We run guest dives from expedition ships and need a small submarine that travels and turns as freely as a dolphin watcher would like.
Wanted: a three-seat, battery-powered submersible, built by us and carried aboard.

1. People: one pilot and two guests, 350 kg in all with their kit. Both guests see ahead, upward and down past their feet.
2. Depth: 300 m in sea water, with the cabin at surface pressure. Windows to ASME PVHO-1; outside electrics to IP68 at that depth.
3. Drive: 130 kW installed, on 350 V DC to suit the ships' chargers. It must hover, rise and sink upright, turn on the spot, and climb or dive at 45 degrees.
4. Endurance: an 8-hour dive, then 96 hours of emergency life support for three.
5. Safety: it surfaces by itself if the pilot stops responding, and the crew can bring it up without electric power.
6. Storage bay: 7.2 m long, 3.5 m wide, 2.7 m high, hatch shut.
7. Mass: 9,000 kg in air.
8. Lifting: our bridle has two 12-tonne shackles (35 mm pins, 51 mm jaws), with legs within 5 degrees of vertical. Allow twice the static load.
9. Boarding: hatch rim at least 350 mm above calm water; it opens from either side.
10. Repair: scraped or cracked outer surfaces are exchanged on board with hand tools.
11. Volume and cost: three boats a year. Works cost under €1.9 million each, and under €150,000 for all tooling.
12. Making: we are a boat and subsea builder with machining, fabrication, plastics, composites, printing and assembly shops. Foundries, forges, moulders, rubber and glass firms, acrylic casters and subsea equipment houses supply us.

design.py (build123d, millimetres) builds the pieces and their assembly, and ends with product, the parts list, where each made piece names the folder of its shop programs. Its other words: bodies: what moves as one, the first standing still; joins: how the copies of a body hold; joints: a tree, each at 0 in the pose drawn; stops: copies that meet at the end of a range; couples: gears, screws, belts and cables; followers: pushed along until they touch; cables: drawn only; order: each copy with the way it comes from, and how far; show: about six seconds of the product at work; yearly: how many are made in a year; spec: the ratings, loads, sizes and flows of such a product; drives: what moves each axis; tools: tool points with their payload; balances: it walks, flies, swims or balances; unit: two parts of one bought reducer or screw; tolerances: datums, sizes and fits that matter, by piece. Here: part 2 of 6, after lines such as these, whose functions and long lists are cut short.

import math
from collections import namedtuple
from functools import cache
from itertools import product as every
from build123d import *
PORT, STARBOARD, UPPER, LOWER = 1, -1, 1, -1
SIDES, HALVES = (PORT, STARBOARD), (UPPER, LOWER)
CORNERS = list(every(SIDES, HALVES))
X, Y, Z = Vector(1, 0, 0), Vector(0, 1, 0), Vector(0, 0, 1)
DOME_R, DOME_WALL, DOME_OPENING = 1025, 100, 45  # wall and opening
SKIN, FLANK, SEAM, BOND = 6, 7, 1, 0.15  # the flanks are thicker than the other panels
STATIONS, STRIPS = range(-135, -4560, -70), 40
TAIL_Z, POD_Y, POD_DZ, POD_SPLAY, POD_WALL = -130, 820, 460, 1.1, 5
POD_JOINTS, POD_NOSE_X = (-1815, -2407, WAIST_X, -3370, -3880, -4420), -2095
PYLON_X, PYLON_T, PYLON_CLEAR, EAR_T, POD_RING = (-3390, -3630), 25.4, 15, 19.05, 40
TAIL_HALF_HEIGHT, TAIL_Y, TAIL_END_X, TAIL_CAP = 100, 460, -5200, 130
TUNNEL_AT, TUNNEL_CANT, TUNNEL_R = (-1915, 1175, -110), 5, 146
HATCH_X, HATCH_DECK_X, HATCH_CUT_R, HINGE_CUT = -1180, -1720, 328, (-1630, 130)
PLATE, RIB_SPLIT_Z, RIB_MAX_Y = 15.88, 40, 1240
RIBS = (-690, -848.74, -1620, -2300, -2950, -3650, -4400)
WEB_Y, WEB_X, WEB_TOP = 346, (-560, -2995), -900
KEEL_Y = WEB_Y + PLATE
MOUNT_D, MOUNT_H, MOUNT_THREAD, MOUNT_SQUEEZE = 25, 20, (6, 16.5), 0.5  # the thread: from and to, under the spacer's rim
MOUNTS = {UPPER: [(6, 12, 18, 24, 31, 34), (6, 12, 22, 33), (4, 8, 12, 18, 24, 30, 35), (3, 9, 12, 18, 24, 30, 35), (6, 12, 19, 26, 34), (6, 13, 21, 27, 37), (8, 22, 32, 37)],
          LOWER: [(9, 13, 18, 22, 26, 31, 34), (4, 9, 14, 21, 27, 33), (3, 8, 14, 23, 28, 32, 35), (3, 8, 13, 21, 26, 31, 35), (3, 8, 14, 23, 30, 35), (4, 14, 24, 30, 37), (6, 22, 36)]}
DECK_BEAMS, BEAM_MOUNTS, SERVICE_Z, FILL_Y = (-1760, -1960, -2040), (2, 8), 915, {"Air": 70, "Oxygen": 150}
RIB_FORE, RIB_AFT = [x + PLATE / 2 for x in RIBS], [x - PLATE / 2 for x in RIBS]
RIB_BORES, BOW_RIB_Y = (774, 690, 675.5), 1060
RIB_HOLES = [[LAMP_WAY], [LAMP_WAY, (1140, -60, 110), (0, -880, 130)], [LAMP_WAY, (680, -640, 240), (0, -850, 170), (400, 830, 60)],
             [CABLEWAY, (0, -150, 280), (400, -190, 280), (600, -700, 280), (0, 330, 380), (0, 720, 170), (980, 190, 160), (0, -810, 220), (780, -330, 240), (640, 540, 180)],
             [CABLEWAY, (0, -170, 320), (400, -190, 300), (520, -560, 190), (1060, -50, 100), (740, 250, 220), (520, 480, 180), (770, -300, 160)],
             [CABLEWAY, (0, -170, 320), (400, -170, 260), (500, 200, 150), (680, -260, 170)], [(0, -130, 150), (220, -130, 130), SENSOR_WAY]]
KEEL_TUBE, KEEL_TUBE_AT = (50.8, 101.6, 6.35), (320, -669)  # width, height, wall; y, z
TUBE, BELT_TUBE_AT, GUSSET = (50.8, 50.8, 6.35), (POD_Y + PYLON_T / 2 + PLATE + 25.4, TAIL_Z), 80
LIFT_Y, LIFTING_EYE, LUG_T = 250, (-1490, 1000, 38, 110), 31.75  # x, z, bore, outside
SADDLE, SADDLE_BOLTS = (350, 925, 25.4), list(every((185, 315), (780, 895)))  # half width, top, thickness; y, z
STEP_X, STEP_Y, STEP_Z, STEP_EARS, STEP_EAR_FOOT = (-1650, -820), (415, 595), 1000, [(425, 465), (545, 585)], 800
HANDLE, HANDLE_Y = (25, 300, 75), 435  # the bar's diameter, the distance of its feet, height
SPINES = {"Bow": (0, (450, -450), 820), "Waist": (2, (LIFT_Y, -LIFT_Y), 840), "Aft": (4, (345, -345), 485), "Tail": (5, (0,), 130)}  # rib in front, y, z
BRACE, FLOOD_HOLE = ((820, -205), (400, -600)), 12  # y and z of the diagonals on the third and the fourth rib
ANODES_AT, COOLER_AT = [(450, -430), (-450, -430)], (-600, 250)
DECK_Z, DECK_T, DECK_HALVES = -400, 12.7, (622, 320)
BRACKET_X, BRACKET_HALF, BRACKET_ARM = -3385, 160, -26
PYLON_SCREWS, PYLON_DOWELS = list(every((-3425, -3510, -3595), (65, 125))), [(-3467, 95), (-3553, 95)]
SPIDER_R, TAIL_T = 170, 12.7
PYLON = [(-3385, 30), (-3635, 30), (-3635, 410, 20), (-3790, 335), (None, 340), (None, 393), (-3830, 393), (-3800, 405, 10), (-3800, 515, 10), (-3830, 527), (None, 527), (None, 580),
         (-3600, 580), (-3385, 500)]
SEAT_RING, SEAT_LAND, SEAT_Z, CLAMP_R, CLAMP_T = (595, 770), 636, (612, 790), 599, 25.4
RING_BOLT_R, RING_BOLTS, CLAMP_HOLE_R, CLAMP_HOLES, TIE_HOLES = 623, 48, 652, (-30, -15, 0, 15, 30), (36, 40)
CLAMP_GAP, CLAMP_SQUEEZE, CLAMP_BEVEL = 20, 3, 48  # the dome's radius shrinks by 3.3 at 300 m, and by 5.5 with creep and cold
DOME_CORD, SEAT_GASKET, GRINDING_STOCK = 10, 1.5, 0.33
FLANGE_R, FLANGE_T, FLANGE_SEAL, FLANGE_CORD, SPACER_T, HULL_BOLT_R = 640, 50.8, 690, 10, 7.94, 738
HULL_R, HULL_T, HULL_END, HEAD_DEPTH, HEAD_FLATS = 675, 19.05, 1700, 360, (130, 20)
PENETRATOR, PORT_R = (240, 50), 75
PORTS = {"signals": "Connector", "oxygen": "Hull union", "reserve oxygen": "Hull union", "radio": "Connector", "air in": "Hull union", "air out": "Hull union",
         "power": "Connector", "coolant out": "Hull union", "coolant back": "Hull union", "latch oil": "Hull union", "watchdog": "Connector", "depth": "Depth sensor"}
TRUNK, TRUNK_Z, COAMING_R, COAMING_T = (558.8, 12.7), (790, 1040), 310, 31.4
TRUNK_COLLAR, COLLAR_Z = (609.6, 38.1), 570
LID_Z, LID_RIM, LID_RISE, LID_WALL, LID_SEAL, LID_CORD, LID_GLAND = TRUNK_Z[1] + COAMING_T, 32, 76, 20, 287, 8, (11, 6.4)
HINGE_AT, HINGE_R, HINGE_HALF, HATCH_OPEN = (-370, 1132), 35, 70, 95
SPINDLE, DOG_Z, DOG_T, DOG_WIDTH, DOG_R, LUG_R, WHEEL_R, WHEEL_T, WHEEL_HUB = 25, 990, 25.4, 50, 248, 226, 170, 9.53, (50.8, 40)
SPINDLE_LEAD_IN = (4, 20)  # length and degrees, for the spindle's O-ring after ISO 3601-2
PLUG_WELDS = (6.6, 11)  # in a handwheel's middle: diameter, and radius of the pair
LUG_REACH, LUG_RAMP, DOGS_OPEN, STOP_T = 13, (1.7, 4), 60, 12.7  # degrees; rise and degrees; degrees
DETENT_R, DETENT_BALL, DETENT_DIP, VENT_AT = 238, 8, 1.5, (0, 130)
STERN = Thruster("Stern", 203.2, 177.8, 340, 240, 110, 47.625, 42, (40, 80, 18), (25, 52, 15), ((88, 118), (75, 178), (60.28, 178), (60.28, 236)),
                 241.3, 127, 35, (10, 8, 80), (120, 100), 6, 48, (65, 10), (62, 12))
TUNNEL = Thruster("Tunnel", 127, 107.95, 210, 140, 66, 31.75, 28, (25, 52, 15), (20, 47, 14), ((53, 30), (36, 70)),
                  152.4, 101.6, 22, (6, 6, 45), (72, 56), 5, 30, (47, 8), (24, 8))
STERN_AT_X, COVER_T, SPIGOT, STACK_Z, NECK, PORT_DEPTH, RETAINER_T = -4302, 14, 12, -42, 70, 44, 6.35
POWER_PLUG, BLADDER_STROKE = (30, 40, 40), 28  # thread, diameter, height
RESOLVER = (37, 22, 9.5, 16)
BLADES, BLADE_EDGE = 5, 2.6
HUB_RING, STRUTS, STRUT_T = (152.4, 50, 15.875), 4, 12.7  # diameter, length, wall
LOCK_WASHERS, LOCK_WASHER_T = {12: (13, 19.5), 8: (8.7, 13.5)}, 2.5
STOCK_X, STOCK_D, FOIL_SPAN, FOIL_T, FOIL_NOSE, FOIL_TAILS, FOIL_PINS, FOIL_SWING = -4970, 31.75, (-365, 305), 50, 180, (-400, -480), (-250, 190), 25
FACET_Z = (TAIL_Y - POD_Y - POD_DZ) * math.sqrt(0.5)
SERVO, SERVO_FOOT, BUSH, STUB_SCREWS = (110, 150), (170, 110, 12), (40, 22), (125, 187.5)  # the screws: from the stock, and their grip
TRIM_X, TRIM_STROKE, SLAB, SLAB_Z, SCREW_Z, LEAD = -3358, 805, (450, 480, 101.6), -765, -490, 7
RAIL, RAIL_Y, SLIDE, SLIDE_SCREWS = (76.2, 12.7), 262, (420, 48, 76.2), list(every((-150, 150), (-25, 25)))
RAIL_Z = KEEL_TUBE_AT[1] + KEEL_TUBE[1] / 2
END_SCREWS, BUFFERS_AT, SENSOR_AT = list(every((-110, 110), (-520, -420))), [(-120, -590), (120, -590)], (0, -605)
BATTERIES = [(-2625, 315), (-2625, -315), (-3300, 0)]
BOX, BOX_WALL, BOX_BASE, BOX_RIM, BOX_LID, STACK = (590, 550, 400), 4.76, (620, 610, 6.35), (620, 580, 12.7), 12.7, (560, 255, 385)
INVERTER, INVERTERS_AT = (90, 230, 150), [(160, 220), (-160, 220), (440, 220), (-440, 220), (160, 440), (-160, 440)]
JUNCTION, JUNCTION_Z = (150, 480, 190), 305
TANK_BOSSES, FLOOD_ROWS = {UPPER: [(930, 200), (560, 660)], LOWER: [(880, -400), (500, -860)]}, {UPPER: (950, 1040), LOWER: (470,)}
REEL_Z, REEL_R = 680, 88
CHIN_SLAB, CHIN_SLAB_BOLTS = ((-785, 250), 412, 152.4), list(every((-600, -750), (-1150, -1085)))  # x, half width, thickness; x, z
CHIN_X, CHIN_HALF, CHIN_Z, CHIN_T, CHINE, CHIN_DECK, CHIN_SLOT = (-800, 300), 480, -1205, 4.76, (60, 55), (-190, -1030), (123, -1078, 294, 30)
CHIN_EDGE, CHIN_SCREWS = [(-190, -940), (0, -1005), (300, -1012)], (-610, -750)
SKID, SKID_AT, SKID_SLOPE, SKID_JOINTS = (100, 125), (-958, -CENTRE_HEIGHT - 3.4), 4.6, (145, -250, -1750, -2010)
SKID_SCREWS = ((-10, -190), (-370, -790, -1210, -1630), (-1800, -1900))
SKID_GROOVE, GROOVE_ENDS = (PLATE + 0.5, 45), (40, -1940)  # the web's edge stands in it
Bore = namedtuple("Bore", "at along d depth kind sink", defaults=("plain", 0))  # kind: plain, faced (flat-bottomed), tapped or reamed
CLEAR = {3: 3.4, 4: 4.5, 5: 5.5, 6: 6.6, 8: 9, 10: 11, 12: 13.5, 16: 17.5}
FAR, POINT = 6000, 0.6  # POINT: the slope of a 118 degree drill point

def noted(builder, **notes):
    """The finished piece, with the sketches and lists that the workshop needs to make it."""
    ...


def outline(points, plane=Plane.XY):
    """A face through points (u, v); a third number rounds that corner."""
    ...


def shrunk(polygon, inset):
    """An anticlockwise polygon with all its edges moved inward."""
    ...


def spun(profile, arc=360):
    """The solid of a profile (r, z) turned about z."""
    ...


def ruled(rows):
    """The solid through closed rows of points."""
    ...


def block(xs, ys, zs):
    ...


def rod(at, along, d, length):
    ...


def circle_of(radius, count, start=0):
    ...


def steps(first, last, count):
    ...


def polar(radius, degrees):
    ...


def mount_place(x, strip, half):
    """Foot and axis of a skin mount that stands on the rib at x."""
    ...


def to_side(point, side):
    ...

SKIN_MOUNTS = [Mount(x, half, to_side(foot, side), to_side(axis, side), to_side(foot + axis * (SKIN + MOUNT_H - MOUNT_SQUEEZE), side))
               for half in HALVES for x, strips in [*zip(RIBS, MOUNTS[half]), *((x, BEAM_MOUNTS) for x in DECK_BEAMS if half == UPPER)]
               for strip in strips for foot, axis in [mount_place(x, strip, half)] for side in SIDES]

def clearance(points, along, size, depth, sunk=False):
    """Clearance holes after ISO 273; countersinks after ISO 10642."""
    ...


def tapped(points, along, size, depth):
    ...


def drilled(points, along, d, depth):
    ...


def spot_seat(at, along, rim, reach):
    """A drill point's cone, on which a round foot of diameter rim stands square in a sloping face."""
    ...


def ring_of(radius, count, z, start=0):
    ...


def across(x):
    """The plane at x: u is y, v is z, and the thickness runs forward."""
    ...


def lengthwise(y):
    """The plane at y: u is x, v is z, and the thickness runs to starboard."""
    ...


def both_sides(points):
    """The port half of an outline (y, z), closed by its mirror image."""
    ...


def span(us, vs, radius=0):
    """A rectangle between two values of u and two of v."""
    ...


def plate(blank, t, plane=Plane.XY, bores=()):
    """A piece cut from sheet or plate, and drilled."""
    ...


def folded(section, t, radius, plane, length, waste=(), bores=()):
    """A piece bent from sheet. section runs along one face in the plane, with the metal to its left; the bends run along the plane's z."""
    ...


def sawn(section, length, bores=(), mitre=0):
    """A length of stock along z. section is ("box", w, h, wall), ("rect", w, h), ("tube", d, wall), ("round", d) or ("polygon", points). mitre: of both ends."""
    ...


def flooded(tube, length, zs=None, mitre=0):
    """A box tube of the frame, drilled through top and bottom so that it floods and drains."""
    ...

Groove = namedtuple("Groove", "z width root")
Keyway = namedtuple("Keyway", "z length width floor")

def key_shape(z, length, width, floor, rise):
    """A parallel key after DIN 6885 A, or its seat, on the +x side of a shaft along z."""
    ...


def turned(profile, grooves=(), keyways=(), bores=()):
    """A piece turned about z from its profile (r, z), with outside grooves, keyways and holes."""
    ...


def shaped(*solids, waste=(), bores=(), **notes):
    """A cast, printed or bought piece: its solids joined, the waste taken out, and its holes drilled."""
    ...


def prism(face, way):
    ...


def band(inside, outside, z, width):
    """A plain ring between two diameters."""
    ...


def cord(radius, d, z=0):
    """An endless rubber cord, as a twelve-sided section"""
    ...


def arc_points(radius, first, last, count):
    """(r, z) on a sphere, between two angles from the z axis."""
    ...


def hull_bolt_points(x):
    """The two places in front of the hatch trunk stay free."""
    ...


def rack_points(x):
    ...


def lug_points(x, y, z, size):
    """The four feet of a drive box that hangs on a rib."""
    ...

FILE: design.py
def tank_points(x):
    return [Vector(x, side * y, z) for side, half in CORNERS for y, z in TANK_BOSSES[half]]


def motor_points(x):
    return [Vector(x, y, SCREW_Z + z) for y, z in circle_of(76, 4, 45)]


def buoy_point():
    return Vector(RIBS[4], 0, mount_place(RIBS[4], 0, UPPER)[0].Z + 2)


def saddle_points(x):
    return [Vector(x, side * y, z) for side in SIDES for y, z in SADDLE_BOLTS]


def step_points(k, z):
    """Over the ears of rib k, on both sides."""
    return [Vector(RIBS[k], side * (y0 + y1) / 2, z) for side in SIDES for y0, y1 in STEP_EARS]


def mount_bores(x):
    """A conical seat and a thread for each of the skin's screws on the rib at x."""
    mounts = [m for m in SKIN_MOUNTS if m.rib == x]
    return [bore for m in mounts for bore in (spot_seat(m.foot, -m.axis, MOUNT_D, 15), Bore(m.foot + m.axis * 3, -m.axis, 6, MOUNT_THREAD[1] + 3, "tapped"))]


def rib_bores(k):
    """All that is drilled into rib k."""
    aft, through = RIB_AFT[k], PLATE + 4
    bores = mount_bores(RIBS[k])
    if k == 1:
        bores += clearance(hull_bolt_points(aft), X, 16, PLATE)
    if k in (1, 2):
        bores += clearance(tank_points(aft), X, 10, PLATE) + tapped(step_points(k, STEP_Z), -Z, 8, 28)
    if k == 2:
        bores += clearance(saddle_points(aft), X, 16, PLATE)
    if k == 3:
        bores += tapped(rack_points(aft) + motor_points(aft) + lug_points(aft, *COOLER_AT, INVERTER), X, 8, through)
        bores += tapped([(aft, *SENSOR_AT)], X, 18, through) + drilled([(aft, 0, SCREW_Z)], X, 44, through) + tapped([(aft, *at) for at in ANODES_AT + BUFFERS_AT], X, 10, through)
    if k == 4:
        bores += tapped(rack_points(aft) + [at for place in INVERTERS_AT for at in lug_points(aft, *place, INVERTER)], X, 8, through)
        bores += tapped([(aft, 0, REEL_Z)], X, 16, through) + tapped([buoy_point()], -Z, 8, 20)
    if k == 5:
        bores += tapped(lug_points(aft, 0, JUNCTION_Z, JUNCTION), X, 8, through)
    if k == 6:
        bores += tapped([(aft, *at) for at in END_SCREWS], X, 10, through)
    return bores


def rib_edge(k, half):
    """The port edge (y, z) of a rib, from the centre line to the belt."""
    strips = sorted({*range(0, STRIPS - 1, 2), *MOUNTS[half][k]})
    feet = [foot + Vector(0, axis.Y, axis.Z) * 1.5 for foot, axis in (mount_place(RIBS[k], strip, half) for strip in strips)]
    limit = RIB_MAX_Y if k else BOW_RIB_Y
    edge = [(foot.Y, foot.Z) for foot in feet if foot.Y < limit + 10 and half * (foot.Z - RIB_SPLIT_Z) > 12]
    return edge + [(edge[-1][0], RIB_SPLIT_Z)]


def tube_hole(y, z, tube):
    """The tube lies on the hole's lower edge."""
    return span((y - tube[0] / 2 - 0.5, y + tube[0] / 2 + 0.5), (z - tube[1] / 2 - 0.1, z + tube[1] / 2 + 0.9), 4)


def trim_window(k):
    """The way of the trim weight, and of its rails where they run through."""
    slide_y, top = SLAB[1] / 2 + SLIDE[1] + 4, SLAB_Z + 2 * SLAB[2] + 6
    half = [(SLAB[1] / 2 + 5, SLAB_Z - 5, 8)]
    if k < 6:
        outer, low = KEEL_TUBE_AT[0] + KEEL_TUBE[0] / 2 + 0.5, RAIL_Z - KEEL_TUBE[1] - 0.1
        half += [(half[0][0], low), (outer, low, 4), (outer, RAIL_Z + RAIL[1] + 0.6, 3), (slide_y, RAIL_Z + RAIL[1] + 0.6)]
    else:
        half += [(half[0][0], RAIL_Z - 38), (slide_y, RAIL_Z - 38, 4)]
    return outline(both_sides(half + [(slide_y, RAIL_Z + 52, 4), (half[0][0], top), (80, top), (80, SCREW_Z + 62, 20)]))


@cache
def make_rib(k, half=0):
    """The upper or lower plate of rib k; the last rib is one plate."""
    halves = [half] if half else HALVES
    with BuildSketch() as blank:
        add([outline(both_sides(rib_edge(k, one))) for one in halves])
        if k in (1, 2) and UPPER in halves:
            add([span((side * y0, side * y1), (STEP_EAR_FOOT, STEP_Z)) for side in SIDES for y0, y1 in STEP_EARS])
        if k < len(RIB_BORES):
            Circle(RIB_BORES[k], mode=Mode.SUBTRACT)
        for y, z, d in RIB_HOLES[k]:
            with Locations(*{(y, z), (-y, z)}):
                Circle(d / 2, mode=Mode.SUBTRACT)
        for side in SIDES * (LOWER in halves):
            if 0 < k < 5:
                add(tube_hole(side * BELT_TUBE_AT[0], BELT_TUBE_AT[1], TUBE), mode=Mode.SUBTRACT)
            if k in (2, 3):
                add(tube_hole(side * KEEL_TUBE_AT[0], KEEL_TUBE_AT[1], KEEL_TUBE), mode=Mode.SUBTRACT)
            if k < 5:
                add(span((side * (WEB_Y - 0.1), side * (KEEL_Y + 0.7)), (-FAR, WEB_TOP + 4), 3), mode=Mode.SUBTRACT)
        if k > 3 and LOWER in halves:
            add(trim_window(k), mode=Mode.SUBTRACT)
    return plate(blank, PLATE, across(RIB_AFT[k]), [bore for bore in rib_bores(k) if half * (bore.at.Z - RIB_SPLIT_Z) >= 0])


def between_ribs(first, last):
    """The length of a tube from rib first to rib last, and a place for a flood hole in each bay."""
    return RIB_AFT[first] - RIB_FORE[last], [(RIBS[k] + RIBS[k + 1]) / 2 - RIB_FORE[last] for k in range(first, last)]


def make_keel_longeron():
    length, bays = between_ribs(1, 6)
    return flooded(KEEL_TUBE, length, [length - 80, bays[1] + 150, *bays[2:]])


def make_belt_longeron():
    return flooded(TUBE, *between_ribs(0, 5))


def make_spine(name):
    k = SPINES[name][0]
    return flooded(TUBE, RIB_AFT[k] - RIB_FORE[k + 1])


def brace_place(side):
    """z runs from the keel longeron at the fourth rib up to the belt longeron at the third."""
    top, foot = to_side(Vector(RIB_AFT[2], *BRACE[0]), side), to_side(Vector(RIB_FORE[3], *BRACE[1]), side)
    along = (top - foot).normalized()
    return Plane(foot, x_dir=X - along * along.X, z_dir=along)


def make_brace():
    """A diagonal that carries the stern's weight when the boat hangs from its eyes."""
    run = brace_place(PORT).z_dir.X
    return flooded(TUBE, (RIB_AFT[2] - RIB_FORE[3]) / run, mitre=-math.degrees(math.acos(run)))


def spine_top():
    return SPINES["Waist"][2] + TUBE[1] / 2


def fill_points(gas, x):
    return [Vector(x, side * FILL_Y[gas], SERVICE_Z) for side in SIDES]


def make_deck_beam(k):
    """Stands on the waist spines. The first holds the charging socket and the filling valves, the last the telephone's transducer and the aerial."""
    x, through = DECK_BEAMS[k], PLATE + 4
    feet = [foot + Vector(0, axis.Y, axis.Z) * 1.5 for foot, axis in (mount_place(x, strip, UPPER) for strip in range(0, BEAM_MOUNTS[-1] + 2))]
    blank = outline(both_sides([(foot.Y, foot.Z) for foot in feet] + [(feet[-1].Y, spine_top())]))
    aft, bores = x - PLATE / 2, mount_bores(x)
    if k == 0:
        bores += tapped([(aft, 0, SERVICE_Z)], X, POWER_PLUG[0], through) + tapped(fill_points("Air", aft) + fill_points("Oxygen", aft), X, 16, through)
    if k == 2:
        bores += tapped(fill_points("Air", aft), X, 16, through)
    return plate(blank, PLATE, across(aft), bores)


def skid_place(side):
    """x runs forward along the skid's sole from its lowest corner."""
    return Pos(SKID_AT[0], side * (WEB_Y + PLATE / 2), SKID_AT[1]) * Rot(0, SKID_SLOPE, 0)


@cache
def make_web():
    """Drawn on the port side. Its lower edge steps down into the skid's groove."""
    def on_skid(u, depth=0):
        return (skid_place(PORT) * Pos(u, 0, SKID[1] - depth)).position

    down, floor, deep = on_skid(0, 1) - on_skid(0), CHIN_Z + CHIN_T, SKID_GROOVE[1]
    rise = math.tan(math.radians(SKID_SLOPE))
    fore, aft = [(x, on_skid(0).Z + (on_skid(0).X - x) * rise + 0.5) for x in (CHIN_X[0] + 4, WEB_X[1])]
    tongue = [on_skid(u, depth) for u, depth in ((GROOVE_ENDS[0], -0.5), (GROOVE_ENDS[0], deep), (GROOVE_ENDS[1], deep), (GROOVE_ENDS[1], -0.5))]
    blank = outline([(WEB_X[0], WEB_TOP - 60, 20), (WEB_X[0], floor), (fore[0], floor), fore, *[(at.X, at.Z) for at in tongue], aft, (WEB_X[1], WEB_TOP), (WEB_X[0] - 60, WEB_TOP)])
    bores = tapped([on_skid(u, deep) for row in SKID_SCREWS for u in row], -down, 8, 20) + tapped([(x, WEB_Y + PLATE / 2, floor) for x in CHIN_SCREWS], Z, 8, 24)
    return plate(blank, PLATE, lengthwise(KEEL_Y), bores + clearance(chin_slab_points(KEEL_Y), -Y, 16, PLATE))


def chin_slab_points(y):
    return [Vector(x, y, z) for x, z in CHIN_SLAB_BOLTS]


def make_anode():
    return spun([(0, -14), (5, -14, 0.6), (5, 0), (60, 0), (54, 30, 4), (0, 30)])


def battery_feet():
    return [Vector(x, side * (BOX_BASE[1] / 2 - 13), 0) for x in (-220, 220) for side in SIDES]


def make_battery_deck(k):
    """Lies between rib k and the next."""
    half = DECK_HALVES[k - 3]
    boxes = [Vector(x, y, DECK_Z) for x, y in BATTERIES if RIBS[k + 1] < x < RIBS[k]]
    with BuildSketch() as blank:
        add(span((RIB_FORE[k + 1], RIB_AFT[k]), (-half, half)))
        with Locations(*[(at.X, at.Y) for at in boxes]):
            RectangleRounded(400, 360, 60, mode=Mode.SUBTRACT)
    return plate(blank, DECK_T, Plane.XY.offset(DECK_Z - DECK_T), tapped([at + foot for at in boxes for foot in battery_feet()], -Z, 8, DECK_T + 3))


def pylon_dowels(y, halves):
    """They are drilled and reamed through pylon and bracket together, once the thruster is lined up."""
    return [Bore(Vector(x, y, half * v), -Y, 10, PYLON_T + 4, "reamed") for x, v in PYLON_DOWELS for half in halves]


def make_pylon_bracket():
    """A deep beam from rib to rib, which takes the thrusters' moment. Drawn about the pods' middle plane, with its thickness to port."""
    holes = [(x, PLATE, half * v) for x, v in PYLON_SCREWS for half in HALVES]
    blank = outline([(RIB_FORE[5], -BRACKET_HALF), (BRACKET_X, -BRACKET_HALF, 12), (BRACKET_X + 110, BRACKET_ARM, 40), (RIB_AFT[4], BRACKET_ARM), (RIB_AFT[4], BRACKET_HALF), (RIB_FORE[5], BRACKET_HALF)])
    return plate(blank, PLATE, lengthwise(PLATE), tapped(holes, -Y, 12, PLATE + 4) + pylon_dowels(PLATE, HALVES))


def make_gusset():
    """Stiffens the belt longeron against the foils' side force."""
    return plate(span((RIB_FORE[5], RIB_AFT[4]), (-GUSSET / 2, GUSSET / 2)), PLATE, Plane.XY.offset(TAIL_Z - PLATE / 2))


def handle_points(z):
    return [Vector(sum(RIBS[1:3]) / 2 + way * HANDLE[1] / 2, HANDLE_Y, z) for way in SIDES]


def make_step():
    """Drawn on the port side; it is turned round for the other. Its paint is strewn with grit."""
    heads = [at for k in (1, 2) for at in step_points(k, STEP_Z + PLATE) if at.Y > 0]
    bores = clearance(heads, -Z, 8, PLATE, sunk=True) + clearance(handle_points(STEP_Z), Z, 8, PLATE)
    return plate(span(STEP_X, STEP_Y, 20), PLATE, Plane.XY.offset(STEP_Z), bores)


def make_grab_handle():
    """A bar along x between two feet, which are threaded from below."""
    d, length, high = HANDLE
    feet = [Vector(way * length / 2, 0, 0) for way in SIDES]
    return shaped(*(rod(at, Z, d + 7, high) for at in feet), rod((-length / 2, 0, high - 20), X, d, length), bores=drilled(feet, Z, 8, 20))


def ear_x():
    return STERN_AT_X + STERN.length + COVER_T


def make_pylon():
    """z runs out from the pods' middle plane."""
    blank = outline([(x or ear_x() + EAR_T, *rest) for x, *rest in PYLON])
    return plate(blank, PYLON_T, lengthwise(PYLON_T / 2), clearance([(x, PYLON_T / 2, v) for x, v in PYLON_SCREWS], -Y, 12, PYLON_T) + pylon_dowels(PYLON_T / 2, [UPPER]))


def foot_points(size, z):
    return ring_of(size.flange / 2 - 7.5, 6, z)


def make_ear():
    with BuildSketch() as blank:
        Circle(STERN.flange / 2)
        Circle(STERN.neck / 2 + 2, mode=Mode.SUBTRACT)
    return plate(blank, EAR_T, bores=tapped(foot_points(STERN, EAR_T), -Z, STERN.screw, EAR_T + 3))


def make_spider():
    """Carries a tunnel thruster between two ribs. Drawn for the port side; it is turned over for the other."""
    with BuildSketch() as ways:
        Circle(TUNNEL_R)
        Circle(TUNNEL.flange / 2 + 5, mode=Mode.SUBTRACT)
        with PolarLocations(TUNNEL_R / 2, 3):
            Rectangle(TUNNEL_R + 10, 22, mode=Mode.SUBTRACT)
        fillet(ways.vertices(), 6)
    fore, aft = RIB_AFT[2] - TUNNEL_AT[0], RIB_FORE[3] - TUNNEL_AT[0]
    with BuildSketch() as blank:
        add(outline([(fore, 40), (110, SPIDER_R, 60), (-110, SPIDER_R, 60), (aft, 40), (aft, -135), (-110, -SPIDER_R, 60), (110, -SPIDER_R, 60), (fore, -135)]))
        add(ways.sketch, mode=Mode.SUBTRACT)
        Circle(TUNNEL.neck / 2 + 2, mode=Mode.SUBTRACT)
    return plate(blank, PLATE, Plane.XY.offset(-PLATE), tapped(ring_of(TUNNEL.flange / 2 - 7.5, 6, 0, 30), -Z, TUNNEL.screw, PLATE + 3))


def foil_place(side, half):
    return Plane((STOCK_X, side * POD_Y, TAIL_Z + half * POD_DZ), x_dir=X, z_dir=(0, side, half)).location


def servo_points(z):
    return [Vector(dx * (SERVO_FOOT[0] / 2 - 14), dy * 28, z) for dx, dy in CORNERS]


def stub_points(z):
    return [Vector(way * STUB_SCREWS[0], 0, z) for way in SIDES]


def make_tail_channel():
    """The upper half of the tail box; the lower one is the same piece turned over."""
    low, flat = TAIL_T * math.sqrt(0.5), TAIL_Y - TAIL_HALF_HEIGHT
    section = [(TAIL_Y - low, TAIL_Z + low), (flat, TAIL_Z + TAIL_HALF_HEIGHT), (-flat, TAIL_Z + TAIL_HALF_HEIGHT), (low - TAIL_Y, TAIL_Z + low)]
    bores = []
    for side in SIDES:
        place, inward = foil_place(side, UPPER), -Vector(0, side, 1).normalized()
        bores += tapped([(place * Pos(at)).position for at in servo_points(FACET_Z)], inward, 8, TAIL_T + 3) + drilled([(place * Pos(0, 0, FACET_Z)).position], inward, 30, TAIL_T + 2)
        bores += tapped([(place * Pos(at)).position for at in stub_points(FACET_Z)], inward, 10, TAIL_T + 4)
    return folded(section, TAIL_T, 16, across(TAIL_END_X), RIB_AFT[6] - TAIL_END_X, bores=bores)


def make_tail_cap():
    """The port half of the tail box's trailing edge; the other is the same piece turned over."""
    def row(t, wall=0):
        wide, high = TAIL_Y - 60 * t - 1.4 * wall, TAIL_HALF_HEIGHT * (1 - 0.96 * t ** 1.7) - wall
        return [(TAIL_END_X - TAIL_CAP * t + 0.1 * wall - BOND, y, TAIL_Z + z) for y, z in ((0.2 + wall, high), (wide - high, high), (wide, 0), (wide - high, -high), (0.2 + wall, -high))]

    return shaped(ruled([row(t) for t in steps(0, 1, 6)]), waste=[ruled([row(t, 8) for t in steps(0, 5 / 6, 5)])])


# ======================================================================================================
# Pressure hull for 30 bar. Its rings are larger than the lathe, so their seats are ground from the casting
# ======================================================================================================
def on_seat(reach, lift):
    """(r, z) at a distance from the dome's centre along the conical seat, and lifted off it."""
    run, rise = polar(1, 90 - DOME_OPENING)
    return reach * run + lift * rise, reach * rise - lift * run


def make_dome():
    """Cast acrylic, with a conical edge after ASME PVHO-1 and a rebate that squeezes the O-ring by a fifth. Its curve is laid out in narrow bands"""
    outside, inside = arc_points(DOME_R, DOME_OPENING, 180, 54), arc_points(DOME_R - DOME_WALL, 180, DOME_OPENING, 36)
    edge = [on_seat(DOME_R - DOME_WALL, SEAT_GASKET), on_seat(DOME_R - 1.3 * DOME_CORD, SEAT_GASKET), on_seat(DOME_R - 1.3 * DOME_CORD, 0.8 * DOME_CORD), on_seat(DOME_R, 0.8 * DOME_CORD)]
    return spun([(r if r > 1 else 0, z) for r, z in edge + outside[1:] + inside[:-1]])


def make_seat_ring():
    (inner, outer), (front, back), rim = SEAT_RING, SEAT_Z, on_seat(DOME_R + 15, 0)[1]

    def cone(stock):
        return [(z + stock * math.sqrt(2), z) for z in (SEAT_LAND + 1, rim)]

    def ring(stock):
        return spun([(inner, front), (SEAT_LAND, front), *cone(stock), (outer - 2, rim), (outer, back + stock), (inner - 4, back + stock)])

    bolts = ring_of(RING_BOLT_R, RING_BOLTS, back, 180 / RING_BOLTS)
    half = (back - front) / 2 + 4
    bores = clearance(bolts, -Z, 12, half) + clearance([at - Z * (back - front) for at in bolts], Z, 12, half)
    return shaped(ring(0), bores=bores + tapped(in_hull(hull_bolt_points(-back)), -Z, 16, 30), casting=ring(GRINDING_STOCK), seat=cone, faces=[(Z, back)])


def in_hull(points):
    """Points of the boat in the hull's frame."""
    return [HULL.to_local_coords(at) for at in points]


HULL = Plane((0, 0, 0), x_dir=Y, z_dir=-X)


def sector(inner, outer, first, last):
    with BuildSketch() as sketch:
        with BuildLine():
            arcs = [CenterArc((0, 0), radius, first, last - first) for radius in (inner, outer)]
            Line(arcs[0] @ 0, arcs[1] @ 0)
            Line(arcs[0] @ 1, arcs[1] @ 1)
        make_face()
    return sketch.sketch.face()


def clamp_face(reach, z):
    """(r, z) on the clamp's bevel, at a distance from it toward the dome."""
    heel = math.sqrt((DOME_R - DOME_WALL - CLAMP_GAP) ** 2 - SEAT_Z[0] ** 2)
    run, rise = polar(1, CLAMP_BEVEL)
    return heel + (SEAT_Z[0] - z) * run / rise + reach * rise, z + reach * run


def make_clamp_segment():
    """A quarter of the bolted ring that holds the dome on its seat from inside. It bottoms on the seat ring, and its bevel bears on the dome through the rubber."""
    front, pitch, toe = SEAT_Z[0] - CLAMP_T, 360 / RING_BOLTS, clamp_face(0, SEAT_Z[0] - CLAMP_T + 3)
    bolts = [(*polar(RING_BOLT_R, a), front) for a in steps(pitch / 2 - 45, 45 - pitch / 2, RING_BOLTS // 4 - 1)]
    bores = tapped(bolts, Z, 12, CLAMP_T + 4) + tapped([(*polar(CLAMP_HOLE_R, a), front) for a in CLAMP_HOLES], Z, 10, 16)
    bores += tapped([(*polar(CLAMP_HOLE_R, way * a), front) for a in TIE_HOLES for way in SIDES], Z, 16, CLAMP_T + 5)
    segment = plate(sector(CLAMP_R, toe[0], -44.9, 44.9), CLAMP_T, Plane.XY.offset(front), bores)
    with BuildPart() as part:
        add(segment)
        add(spun([clamp_face(0, toe[1] - 2), (toe[0] + 5, SEAT_Z[0] + 2), clamp_face(0, SEAT_Z[0] + 2)]), mode=Mode.SUBTRACT)
    passes = [clamp_face(0, z) for z in steps(toe[1], SEAT_Z[0], 6)[4::-1]]
    return noted(part, **segment.notes, bevels=[([polar(r + 0.05, a) for a in steps(-46.5, 46.5, 62)], z, CLAMP_BEVEL) for r, z in passes])


def make_clamp_cord():
    """A soft rubber strip on the clamp's bevel. Its preload holds the dome on its seat in air, and it gives as the dome shrinks at depth."""
    toe, heel = SEAT_Z[0] - CLAMP_T + 3, SEAT_Z[0]
    return spun([clamp_face(0.05, toe), clamp_face(CLAMP_GAP + CLAMP_SQUEEZE, toe), clamp_face(CLAMP_GAP + CLAMP_SQUEEZE, heel), clamp_face(0.05, heel)])


def make_seat_gasket():
    """Neoprene on nylon cloth, on which the acrylic bears and slides; it is drawn as squeezed."""
    inner, outer = DOME_R - DOME_WALL + 1, DOME_R - 1.3 * DOME_CORD - 1
    return spun([on_seat(inner, 0), on_seat(outer, 0), on_seat(outer, SEAT_GASKET), on_seat(inner, SEAT_GASKET)])


def make_dome_seal():
    r, z = on_seat(DOME_R - 0.8 * DOME_CORD, 0.4 * DOME_CORD)
    return cord(r, DOME_CORD, z)


def rebate(inner, outer, z, depth):
    """An open gland for a face seal, as a function of the grinding stock. The sea presses the cord against its inner wall."""
    return lambda stock: [(inner + stock * 0.8, z - stock), (inner + stock, z + depth - stock), (outer, z + depth - stock)]


def make_hull_flange():
    front, back = SEAT_Z[1], SEAT_Z[1] + FLANGE_T
    gland = rebate(FLANGE_SEAL - FLANGE_CORD / 2, SEAT_RING[1] - 1.5, front, SPACER_T)

    def ring(stock):
        return spun([(FLANGE_R + 1.5, front - stock), *gland(stock), (SEAT_RING[1], back + stock), (FLANGE_R, back + stock)])

    return shaped(ring(0), bores=clearance(in_hull(hull_bolt_points(-back)), -Z, 16, FLANGE_T), casting=ring(GRINDING_STOCK), seat=gland, faces=[(-Z, front), (Z, back)])


def make_flange_spacer():
    """A quarter ring that closes the gland from outside, and lets the hull's bolts clamp through solid metal."""
    bolts = [at for at in in_hull(hull_bolt_points(-SEAT_Z[1])) if at.X > abs(at.Y)]
    return plate(sector(FLANGE_SEAL + 0.85 * FLANGE_CORD, SEAT_RING[1] - 2, -44.9, 44.9), SPACER_T, Plane.XY.offset(SEAT_Z[1]), clearance(bolts, Z, 16, SPACER_T))


def make_flange_seal():
    return cord(FLANGE_SEAL, FLANGE_CORD, SEAT_Z[1] + SPACER_T / 2)


def make_hull_shell(half):
    """A rolled half of the barrel. The trunk's hole is cut square to the plate before rolling."""
    front, inner = SEAT_Z[1] + FLANGE_T, HULL_R - HULL_T
    rim = [(math.asin(u / inner), -HATCH_X + v) for u, v in circle_of(TRUNK_COLLAR[0] / 2 + 0.3, 96)] if half == UPPER else []
    with BuildPart() as part:
        extrude(Plane.XY.offset(front) * sector(inner, HULL_R, 90 + half * 90 + 0.005, 270 + half * 90 - 0.005), HULL_END - front, dir=Z)
        if rim:
            add(ruled([[(r * math.sin(a), -r * math.cos(a), z) for a, z in rim] for r in (inner - 5, HULL_R + 5)]), mode=Mode.SUBTRACT)
    middle = inner + HULL_T / 2
    with BuildSketch() as blank:
        add(span([way * middle * math.radians(89.995) for way in SIDES], (front, HULL_END)))
        if rim:
            add(outline([(middle * a, z) for a, z in rim]), mode=Mode.SUBTRACT)
    return noted(part, blank=blank.sketch.face(), t=HULL_T, radius=inner, plane=Plane((0, -half * HULL_R, 0), x_dir=X * -half, z_dir=Y * half))


def make_hull_head():
    """An elliptical head with a flat crown for the penetrator and a straight flange."""
    r, start, (crown, flange) = HULL_R - HULL_T, HULL_END + HEAD_FLATS[1], HEAD_FLATS
    dish = [(r * math.sin(a), start + (HEAD_DEPTH - HULL_T - flange) * math.cos(a)) for a in steps(math.asin(crown / r), math.pi / 2, 18)]
    inside = [(PENETRATOR[0] / 2 + 0.15, dish[0][1]), *dish, (r, HULL_END)]
    outside = [(at.X, at.Y) for at in shrunk([(0, HULL_END - 1), (r, HULL_END - 1), *inside[::-1], (0, dish[0][1])], -HULL_T)[2:-1]]
    return shaped(spun(inside + outside), inside=inside, t=HULL_T)


def penetrator_points(z=PENETRATOR[1]):
    return dict(zip(PORTS, ring_of(PORT_R, len(PORTS), z, 15)))


def make_penetrator():
    d, t = PENETRATOR
    return turned([(0, 0), (d / 2, 0, 1), (d / 2, t, 1), (0, t)], bores=tapped(penetrator_points().values(), -Z, 16, t + 4))


def make_trunk_collar():
    """A thick insert that makes up for the hole in the barrel."""
    return sawn(("tube", *TRUNK_COLLAR), TRUNK_Z[0] - COLLAR_Z)


def make_saddle():
    """The frame is bolted to it. It is welded to the barrel with its place taken from the frame."""
    half, top, t = SADDLE
    with BuildSketch() as blank:
        add(outline(both_sides([(half, HULL_R / 2), (half, top, 20)])))
        Circle(HULL_R + 0.05, mode=Mode.SUBTRACT)
    return plate(blank, t, across(RIB_FORE[2]), tapped(saddle_points(RIB_FORE[2]), X, 16, t + 5))


def make_lifting_lug():
    """Stands on the barrel between the trunk's collar and the saddle; drawn about its middle plane."""
    (x, z, bore, outside), inner = LIFTING_EYE, LIFT_Y - LUG_T / 2
    foot, fore, aft = math.sqrt(HULL_R ** 2 - inner ** 2) + 0.1, HATCH_X - math.sqrt(TRUNK_COLLAR[0] ** 2 / 4 - inner ** 2) - 0.1, RIB_FORE[2] + SADDLE[2]
    with BuildSketch() as blank:
        add(outline([(aft, foot), (fore, foot), (fore, TRUNK_Z[0]), (x + outside / 2, z), (x - outside / 2, z), (aft, SADDLE[1])]))
        with Locations((x, z)):
            Circle(outside / 2)
    return plate(blank, LUG_T, lengthwise(LUG_T / 2), drilled([(x, LUG_T / 2, z)], -Y, bore, LUG_T + 2))


def make_trunk():
    return sawn(("tube", *TRUNK), TRUNK_Z[1] - TRUNK_Z[0])


# The hatch's pieces are drawn about the trunk's axis, at their heights in the boat
def hinge_points():
    return [Vector(HINGE_AT[0] + dx * 32, dy * (HINGE_HALF + 32), LID_Z) for dx, dy in CORNERS]


def arm_points():
    return [Vector(27 - COAMING_R, side * 28, LID_Z + LID_RIM) for side in SIDES]


def make_coaming():
    """Its edges are broken on both faces. The hinge's threads lie outside the trunk, and run through."""
    with BuildSketch() as blank:
        Circle(COAMING_R)
        add(span((HINGE_AT[0] - 55, 0), (-HINGE_HALF - 50, HINGE_HALF + 50), 20))
        Circle(TRUNK[0] / 2 - TRUNK[1], mode=Mode.SUBTRACT)
    piece = plate(blank, COAMING_T, Plane.XY.offset(TRUNK_Z[1]), tapped(hinge_points(), -Z, 10, COAMING_T + 4))
    piece.notes.update(t=31.75, faces=[(Z, LID_Z)])
    return piece


def lid_gland():
    """The O-ring's groove, which squeezes it by a fifth: inner and outer radius, and depth."""
    inner = LID_SEAL - LID_CORD / 2
    return inner, inner + LID_GLAND[0], LID_GLAND[1]


def lid_profile(stock):
    """The cored hollow with the face, and the outside."""
    top, rim, crown = LID_Z + LID_RISE, LID_Z + LID_RIM, COAMING_R - 58
    dome = [(r, top - (top - rim) * (r / crown) ** 2) for r in steps(crown, 60, 6)]
    under = [(r, z - LID_WALL) for r, z in dome[::-1]]
    hollow = [(0, top - 50), (38, top - 50), (44, under[0][1]), *under, (crown + 10, LID_Z - stock), (COAMING_R, LID_Z - stock)]
    return hollow, [(COAMING_R - 0.6, rim), *dome, (40, top), (0, top)]


def cabin_vent_point():
    """On the lid's underside."""
    return Vector(*VENT_AT, LID_Z + LID_RISE - LID_WALL - (LID_RISE - LID_RIM) * ((math.hypot(*VENT_AT) - 14) / (COAMING_R - 58)) ** 2)


def spindle_lead_in():
    """(r, z) of the cone at the bore's mouth, from the bore up. The mouth is wider than the O-ring, and the spindle's collar covers it."""
    (length, angle), top = SPINDLE_LEAD_IN, LID_Z + LID_RISE
    return [(SPINDLE / 2, top - length), (SPINDLE / 2 + length * math.tan(math.radians(angle)), top)]


def make_lid():
    """The flat at the hinge is where it is gated. The edges of the lead-in are stoned round, and the spindle's O-ring goes in greased."""
    bores = [Bore(Z * (LID_Z + LID_RISE), -Z, SPINDLE, 52, "reamed")] + tapped(arm_points(), -Z, 8, 16)
    bores += [spot_seat(cabin_vent_point(), Z, 26, 10), Bore(cabin_vent_point(), Z, 16, LID_WALL + 6, "tapped")]
    (hollow, outside), (inner, outer, depth) = lid_profile(GRINDING_STOCK), lid_gland()
    gate = ruled([[(lean - COAMING_R, way * (22 - lean), z) for way in SIDES] + [(8 - COAMING_R, way * (22 - lean), z) for way in SIDES[::-1]] for z, lean in ((LID_Z, 0), (LID_Z + LID_RIM, 0.6))])
    foot, rim = spindle_lead_in()
    waste = [band(2 * inner, 2 * outer, LID_Z, depth), spun([(0, foot[1]), foot, rim, (0, rim[1])])]
    return shaped(spun(sum(lid_profile(0), [])), gate, waste=waste, bores=bores, casting=spun(hollow + outside) + gate, hollow=hollow,
                  groove=lid_gland(), lead_in=spindle_lead_in(), faces=[(-Z, LID_Z)])


def make_lid_seal():
    return cord(LID_SEAL, LID_CORD, LID_Z + LID_GLAND[1] / 2)


def make_hinge_foot():
    x, z = HINGE_AT
    ears = [piece for side in SIDES for y in [side * (HINGE_HALF + 0.5)] for piece in (rod((x, y, z), Y * side, 2 * HINGE_R, 18), block((x - HINGE_R, x + HINGE_R), (y, y + side * 18), (LID_Z, z)))]
    base = block((x - 46, x + 46), (-HINGE_HALF - 45, HINGE_HALF + 45), (LID_Z, LID_Z + 12))
    return shaped(base, *ears, rod((x, -HINGE_HALF - 1, z), Y, 20, 2 * HINGE_HALF + 2), bores=clearance([at + Z * 12 for at in hinge_points()], -Z, 10, 12))


def make_hinge_leaf():
    """The barrel holds the balance springs; its heel stops the lid just past upright."""
    (x, z), rim = HINGE_AT, LID_Z + LID_RIM
    heel = block((x - 25, x - 5), (-30, 30), (LID_Z + 12, z)).rotate(Axis((x, 0, z), Y), HATCH_OPEN)
    return shaped(rod((x, -HINGE_HALF, z), Y, 2 * HINGE_R, 2 * HINGE_HALF), block((x + 15, 44 - COAMING_R), (-45, 45), (rim, rim + 16)), heel,
                  waste=[rod((x, -HINGE_HALF, z), Y, 20.1, 2 * HINGE_HALF)], bores=clearance([at + Z * 16 for at in arm_points()], -Z, 8, 16))


def dog_pin_point(r):
    return Vector(*polar(r, 180), DOG_Z + DOG_T / 2)


def make_spindle():
    r, top = SPINDLE / 2 - 0.03, LID_Z + LID_RISE
    return turned([(0, DOG_Z + 1), (r, DOG_Z + 1, 1), (r, top + 0.05), (18.5, top + 0.05, 0.5), (18.5, top + 14, 0.5), (0, top + 14)],
                  [Groove(top - 20, 4, r - 2.3)], bores=[Bore(dog_pin_point(r), X, 8, SPINDLE + 3, "reamed")])


def make_handwheel():
    """Its edges are broken on both faces. The two holes hold it for that, and are then filled by plug welds."""
    with BuildSketch() as ways:
        Circle(WHEEL_R - 18)
        Circle(34, mode=Mode.SUBTRACT)
        with PolarLocations(WHEEL_R / 2, 3):
            Rectangle(WHEEL_R, 18, mode=Mode.SUBTRACT)
        fillet(ways.vertices(), 8)
    with BuildSketch() as blank:
        Circle(WHEEL_R)
        add(ways.sketch, mode=Mode.SUBTRACT)
    return plate(blank, WHEEL_T, bores=drilled(ring_of(PLUG_WELDS[1], 2, WHEEL_T), -Z, PLUG_WELDS[0], WHEEL_T + 2))


def make_wheel_hub():
    """Carries the inside handwheel under the dogs."""
    return sawn(("round", WHEEL_HUB[0]), WHEEL_HUB[1])


def detent_z():
    """The centre of the detent's ball, as it lies in its dimple."""
    return DOG_Z + DOG_T - DETENT_DIP + DETENT_BALL / 2


def make_dogs():
    """Three arms that turn under the trunk's lugs, up to their stops. The detent's ball drops into the dimple in the first."""
    with BuildSketch() as blank:
        Circle(38)
        with PolarLocations(DOG_R / 2, 3):
            RectangleRounded(DOG_R, DOG_WIDTH, 4)
    tip = detent_z() - DETENT_BALL / 2 * math.hypot(1, POINT)
    dimple = Bore(Vector(DETENT_R, 0, tip + POINT * DETENT_BALL / 2 + 1), -Z, DETENT_BALL, 1)
    return plate(blank, DOG_T, Plane.XY.offset(DOG_Z), [Bore(Z * (DOG_Z + DOG_T), -Z, SPINDLE, DOG_T + 3, "reamed"), Bore(dog_pin_point(38), X, 8, 74, "reamed"), dimple])


def make_dog_lug():
    """Its ramp draws the lid onto its seal with about 120 N m on a handwheel. It is set against the dogs for welding, with the lid clamped down."""
    z, outer, (rise, angle) = DOG_Z + DOG_T + 0.1, TRUNK[0] / 2 - TRUNK[1] - 0.2, LUG_RAMP
    with BuildSketch() as blank:
        add(sector(LUG_R, outer, -LUG_REACH, LUG_REACH))
        add(span((0, COAMING_R), (-DOG_WIDTH / 2, COAMING_R)), mode=Mode.INTERSECT)
    lug, run = plate(blank, PLATE, Plane.XY.offset(z), tapped([(DETENT_R, 0, z + PLATE)], -Z, 12, PLATE + 4)), rise / math.tan(math.radians(angle))
    with BuildPart() as part:
        add(lug)
        ramp = outline([(run, z - rise), (run, z + 2 * rise), (-2 * run, z - rise)], across(0))
        add(prism(ramp, X * COAMING_R).rotate(Axis.Z, LUG_REACH), mode=Mode.SUBTRACT)
    return noted(part, **lug.notes, bevels=[([polar(r, LUG_REACH) for r in (outer + 10, LUG_R - 10)], z + rise, -angle)])

def make_dog_stop():
    """Welded into the trunk. One stops the arms when the hatch is locked, the other when it is free."""
    outer = math.sqrt((TRUNK[0] / 2 - TRUNK[1] - 0.1) ** 2 - (DOG_WIDTH / 2 + STOP_T) ** 2)
    return plate(span((LUG_R, outer), (DOG_Z, DOG_Z + DOG_T + PLATE)), STOP_T, lengthwise(-DOG_WIDTH / 2))


def make_detent():
    """The body of a ball plunger; z = 0 is its mouth."""
    r = DETENT_BALL / 2 + 0.05
    return spun([(r, 0), (6, 0, 0.6), (6, 22, 0.6), (0, 22), (0, 10), (r, 10)])


def make_detent_ball():
    return Solid.make_sphere(DETENT_BALL / 2)


def make_cabin_vent():
    """A relief valve with a knob that lifts it, to bring the cabin to the air's pressure before the hatch is undogged. A rescuer presses its stem from outside."""
    return spun([(0, -18), (8, -18, 0.6), (8, 0), (13, 0), (13, 26), (5, 26), (5, 32), (20, 32, 2), (20, 44, 2), (0, 44)])


# ======================================================================================================
# Thrusters: oil-filled brushless motors that turn the propellers directly
# ======================================================================================================
def mouth(size):
    """The housing's bored ends."""
    return math.ceil(size.bore + 2)


def cover_points(size, z):
    return ring_of((size.tube + mouth(size)) / 4, 6, z, 30)


def retainer_points(size, z):
    return ring_of(size.thrust[1] / 2 + 8, 4, z, 45)


def cap_points(size, z):
    return ring_of(size.neck / 2 - 7, 4, z, 45)


def hub_ring_points(z):
    return ring_of((HUB_RING[0] + STERN.hub[0]) / 4, 6, z)


def pod_tail_points(r, start=0):
    """In the thruster's frame."""
    return ring_of(r, 4, STERN_AT_X - POD_JOINTS[-1] - POD_RING / 2, start)


def nose_z(size):
    return size.taper[-1][1]


def foot_z(size):
    return -size.length - COVER_T


def port_point(size, way):
    """The seats on the bell's neck: way 1 for the connector, -1 for the fill plug."""
    return Vector(way * (size.neck / 2 - (4.5 if way > 0 else 2.5)), 0, foot_z(size) - PORT_DEPTH)


def spigot_groove(size, z):
    """For an O-ring of 3 mm cord after ISO 3601."""
    return Groove(z, 4, mouth(size) / 2 - 2.3)


@cache
def make_housing(size):
    outer, bore, seat, back = size.tube / 2, size.bore / 2, mouth(size) / 2, -size.length
    profile = [(outer, back), (outer, 0), (seat, 0, 0.8), (seat, -SPIGOT - 1), (bore, -SPIGOT - 2), (bore, back + SPIGOT + 2), (seat, back + SPIGOT + 1), (seat, back, 0.8)]
    return turned(profile, bores=tapped(cover_points(size, 0), -Z, size.screw, 14) + tapped(cover_points(size, back), Z, size.screw, 14))


@cache
def make_cone(size):
    """Carries the thrust bearings (7208 or 7205, H7) and the shaft seal."""
    (_, race, width), (seal, seal_width), nose, way = size.thrust, size.seal, nose_z(size), size.sleeve / 2 + 1
    spigot, shoulder, relief = mouth(size) / 2 - 0.04, 2 * width - SPIGOT, 0.425 * race
    outside = [(spigot, -SPIGOT, 1), (spigot, 0), (size.tube / 2, 0), (size.tube / 2, COVER_T, 0.5), (size.taper[0][0], COVER_T), *size.taper[:-1], (*size.taper[-1], 1)]
    inside = [(seal / 2, nose, 0.8), (seal / 2, nose - seal_width), (way, nose - seal_width), (way, shoulder + 4), (relief, shoulder + 4), (relief, shoulder),
              (race / 2 + 0.005, shoulder), (race / 2 + 0.005, -SPIGOT, 0.8)]
    bores = clearance(cover_points(size, COVER_T), -Z, size.screw, COVER_T) + tapped(retainer_points(size, -SPIGOT), Z, 5, 13)
    if size is STERN:
        bores += tapped(hub_ring_points(nose - 58), -Z, 6, 18) + [Bore(at, -Vector(at.X, at.Y).normalized(), 6, 14, "tapped") for at in pod_tail_points(size.taper[0][0], 45)]
    return turned(outside + inside, [spigot_groove(size, -8)], bores=bores)


@cache
def make_bell(size):
    """Closes the dry end, carries the tail bearing (H7) and the resolver, and is the thruster's foot."""
    (_, race, width), spigot, back, foot = size.tail, mouth(size) / 2 - 0.04, -size.length, foot_z(size)
    end, floor, room = foot - NECK, back + SPIGOT - width - 1, size.neck / 2 - 14
    outside = [(size.neck / 2, end, 0.5), (size.neck / 2, foot), (size.flange / 2, foot, 0.5), (size.flange / 2, back, 0.5), (spigot, back), (spigot, back + SPIGOT, 1)]
    inside = [(race / 2 + 0.005, back + SPIGOT, 0.8), (race / 2 + 0.005, floor), (RESOLVER[0] / 2, floor), (RESOLVER[0] / 2, floor - 20), (room, floor - 20), (room, end, 0.5)]
    bores = clearance(cover_points(size, foot), Z, size.screw, COVER_T, sunk=True) + clearance(foot_points(size, back), -Z, size.screw, COVER_T) + tapped(cap_points(size, end), Z, 5, 13)
    bores += [Bore(at, -Z, 10, back + SPIGOT - floor + 22) for at in ring_of(race / 2 + 9, 2, back + SPIGOT, 90)]
    socket, plug = port_point(size, 1), port_point(size, -1)
    bores += [Bore(socket + X * 5, -X, POWER_PLUG[1] + 1, 5, "faced"), Bore(socket, -X, POWER_PLUG[0], 18, "tapped"), Bore(plug - X * 3, X, 25, 3), Bore(plug, X, 10, 18, "tapped", 22.6)]
    return turned(outside + inside, [spigot_groove(size, back + 4)], bores=bores)


def key_seats(size):
    """Under the rotor and under the propeller, after DIN 6885."""
    width, high, length = size.key
    return [Keyway(z, length, width, d / 2 - 0.6 * high) for z, d in ((STACK_Z - size.stack / 2, size.rotor_seat), (nose_z(size) + 2 + size.hub[1] / 2, size.seat))]


@cache
def make_shaft(size):
    """Bearing seats k5."""
    journal, tail, back = size.thrust[0] / 2, size.tail[0] / 2, SPIGOT - size.length
    nose, end, stub = nose_z(size) + 1, nose_z(size) + size.hub[1], back - size.tail[2] - 3
    rotor, seat, bearings = size.rotor_seat / 2 - 0.02, size.seat / 2 - 0.02, 2 * size.thrust[2] - SPIGOT
    profile = [(0, stub - 18), (RESOLVER[2] / 2 - 0.02, stub - 18, 0.5), (RESOLVER[2] / 2 - 0.02, stub), (tail + 0.005, stub, 1), (tail + 0.005, back), (tail + 3, back), (tail + 3, STACK_Z - size.stack),
               (rotor, STACK_Z - size.stack, 0.5), (rotor, STACK_Z), (size.bar / 2 - 0.4, STACK_Z, 0.5), (size.bar / 2 - 0.4, -SPIGOT, 0.5), (journal + 0.005, -SPIGOT), (journal + 0.005, bearings - 1),
               (journal - 0.04, bearings), (journal - 0.04, nose, 0.8), (seat, nose), (seat, end, 1), (0, end)]
    return turned(profile, keyways=key_seats(size), bores=tapped([Z * end], -Z, size.spinner[1], 24))


@cache
def make_key(size):
    width, high, length = size.key
    return key_shape(0, length - 0.1, width - 0.02, 0, high)


@cache
def make_sleeve(size):
    """The seal runs on it, and the propeller's screw clamps the thrust bearings through it."""
    inner, outer, back, front = size.thrust[0] / 2, size.sleeve / 2, 2 * size.thrust[2] - SPIGOT, nose_z(size) + 2
    return turned([(inner, back, 0.5), (outer, back, 1), (outer, front, 0.5), (inner, front)])


@cache
def make_retainer(size):
    with BuildSketch() as blank:
        Circle(size.thrust[1] / 2 + 13)
        Circle(0.425 * size.thrust[1], mode=Mode.SUBTRACT)
    return plate(blank, RETAINER_T, Plane.XY.offset(-SPIGOT - RETAINER_T), clearance(retainer_points(size, -SPIGOT), -Z, 5, RETAINER_T))


def cap_z(size):
    return foot_z(size) - NECK - 2


@cache
def make_end_cap(size):
    """The sea reaches the bladder through its middle, and the bladder rolls into it as the oil warms."""
    z, r = cap_z(size), size.neck / 2
    floor = z - 16 - BLADDER_STROKE
    profile = [(r - 17, z, 0.5), (r, z), (r, z - 8, 0.5), (r - 13, z - 8), (r - 13, floor), (r - 19, floor - 6), (4, floor - 6), (4, floor), (r - 21, floor), (r - 17, floor + 4)]
    return turned(profile, bores=clearance(cap_points(size, z - 8), Z, 5, 8))


@cache
def make_bladder(size):
    """A rolling diaphragm with its spring, which is seated in the end cap and keeps the oil 0.3 bar above the sea."""
    z, r = cap_z(size), size.neck / 2
    profile = [(r, z + 2.25), (r, z - 0.25), (r - 19, z - 0.25), (r - 22, z - 16), (0, z - 16), (0, z - 13.5), (r - 24, z - 13.5), (r - 21, z + 2.25)]
    return shaped(spun(profile), band(2 * r - 56, 2 * r - 52, z - 16 - BLADDER_STROKE, BLADDER_STROKE + 1), bores=clearance(cap_points(size, z), Z, 5, 3))


@cache
def make_stator(size):
    front, back, bore, outer = STACK_Z, STACK_Z - size.stack, size.rotor / 2 + 1, size.bore / 2 - 0.08
    return spun([(bore, back), (bore + 5, back), (bore + 5, back - 13, 3), (outer - 4, back - 13, 3), (outer - 4, back), (outer, back), (outer, front), (outer - 4, front),
                 (outer - 4, front + 13, 3), (bore + 5, front + 13, 3), (bore + 5, front), (bore, front)])


def keyway_top(size, d):
    return d / 2 + 0.4 * size.key[1] + 0.2


@cache
def make_rotor(size):
    back, half = STACK_Z - size.stack, size.key[0] / 2
    return shaped(band(size.rotor_seat, size.rotor, back, size.stack), waste=[block((0, keyway_top(size, size.rotor_seat)), (-half, half), (back, STACK_Z))])


@cache
def make_race(bearing, outer):
    """The inner or outer ring of a bearing (bore, outside, width)."""
    bore, outside, width = bearing
    split = bore + 0.32 * (outside - bore)
    low, high = (split + 0.2, outside) if outer else (bore, split)
    return spun([(low / 2, 0, 0.3), (high / 2, 0, 0.3), (high / 2, width, 0.3), (low / 2, width, 0.3)])


@cache
def make_shaft_seal(size):
    lip, outer, back, front = size.sleeve / 2 - 0.2, size.seal[0] / 2 + 0.1, nose_z(size) - size.seal[1], nose_z(size)
    return spun([(lip, back + 2), (lip + 3, back + 2), (lip + 3, front - 2.5), (outer - 2.5, front - 2.5), (outer - 2.5, back), (outer, back, 0.5), (outer, front), (lip, front)])


@cache
def make_resolver(outer):
    outside, split, bore, width = RESOLVER
    return band(split + 0.6, outside - 0.1, 0, width) if outer else band(bore, split, 0, width)


@cache
def make_oring(bore, d):
    return Solid.make_torus((bore + d) / 2, d / 2)


@cache
def make_connector():
    """A wet-mate bulkhead connector with an M16 stem and its right-angle keyed plug."""
    return shaped(spun([(0, -11), (8, -11, 0.6), (8, 0), (12.5, 0), (12.5, 12), (10, 12), (10, 32, 3), (0, 32)]))


@cache
def make_power_connector():
    """A bulkhead connector with an M30 x 2 stem and its right-angle keyed plug; capped, it is the charging socket."""
    thread, r, high = POWER_PLUG[0] / 2, POWER_PLUG[1] / 2, POWER_PLUG[2]
    return spun([(0, -11), (thread, -11, 0.6), (thread, 0), (r, 0), (r, 10), (r - 2, 10), (r - 2, high, 4), (0, high)])


@cache
def make_spinner(size):
    (length, thread), r, back = size.spinner, size.hub[0] / 2, nose_z(size) + 2 + size.hub[1]
    tip = 0.75 * thread + 1
    curve = [(r - (r - tip - 3) * t ** 1.7, back + 6 + (length - 6) * t) for t in steps(0, 1, 6)]
    return turned([(CLEAR[thread] / 2, back), (r, back), *curve, (tip, back + length), (tip, back + 14), (CLEAR[thread] / 2, back + 14)])


def make_lock_washer(size):
    return band(*LOCK_WASHERS[size.spinner[1]], 0, LOCK_WASHER_T)


def blade_sections(size, blade, hand):
    """For each radius, the points on the blade's chord from edge to edge, each with half its thickness."""
    rows, _, pitch = blade
    middle = nose_z(size) + 2 + size.hub[1] / 2
    sections = []
    for radius, chord, thick, skew in rows:
        run, rise = polar(chord / 2, math.degrees(math.atan(pitch / (math.tau * radius))))
        sections.append([(Vector(radius, hand * (t * run + skew), middle + t * rise), (BLADE_EDGE + (thick - BLADE_EDGE) * (1 - t * t)) / 2) for t in steps(-1, 1, 6)])
    return sections
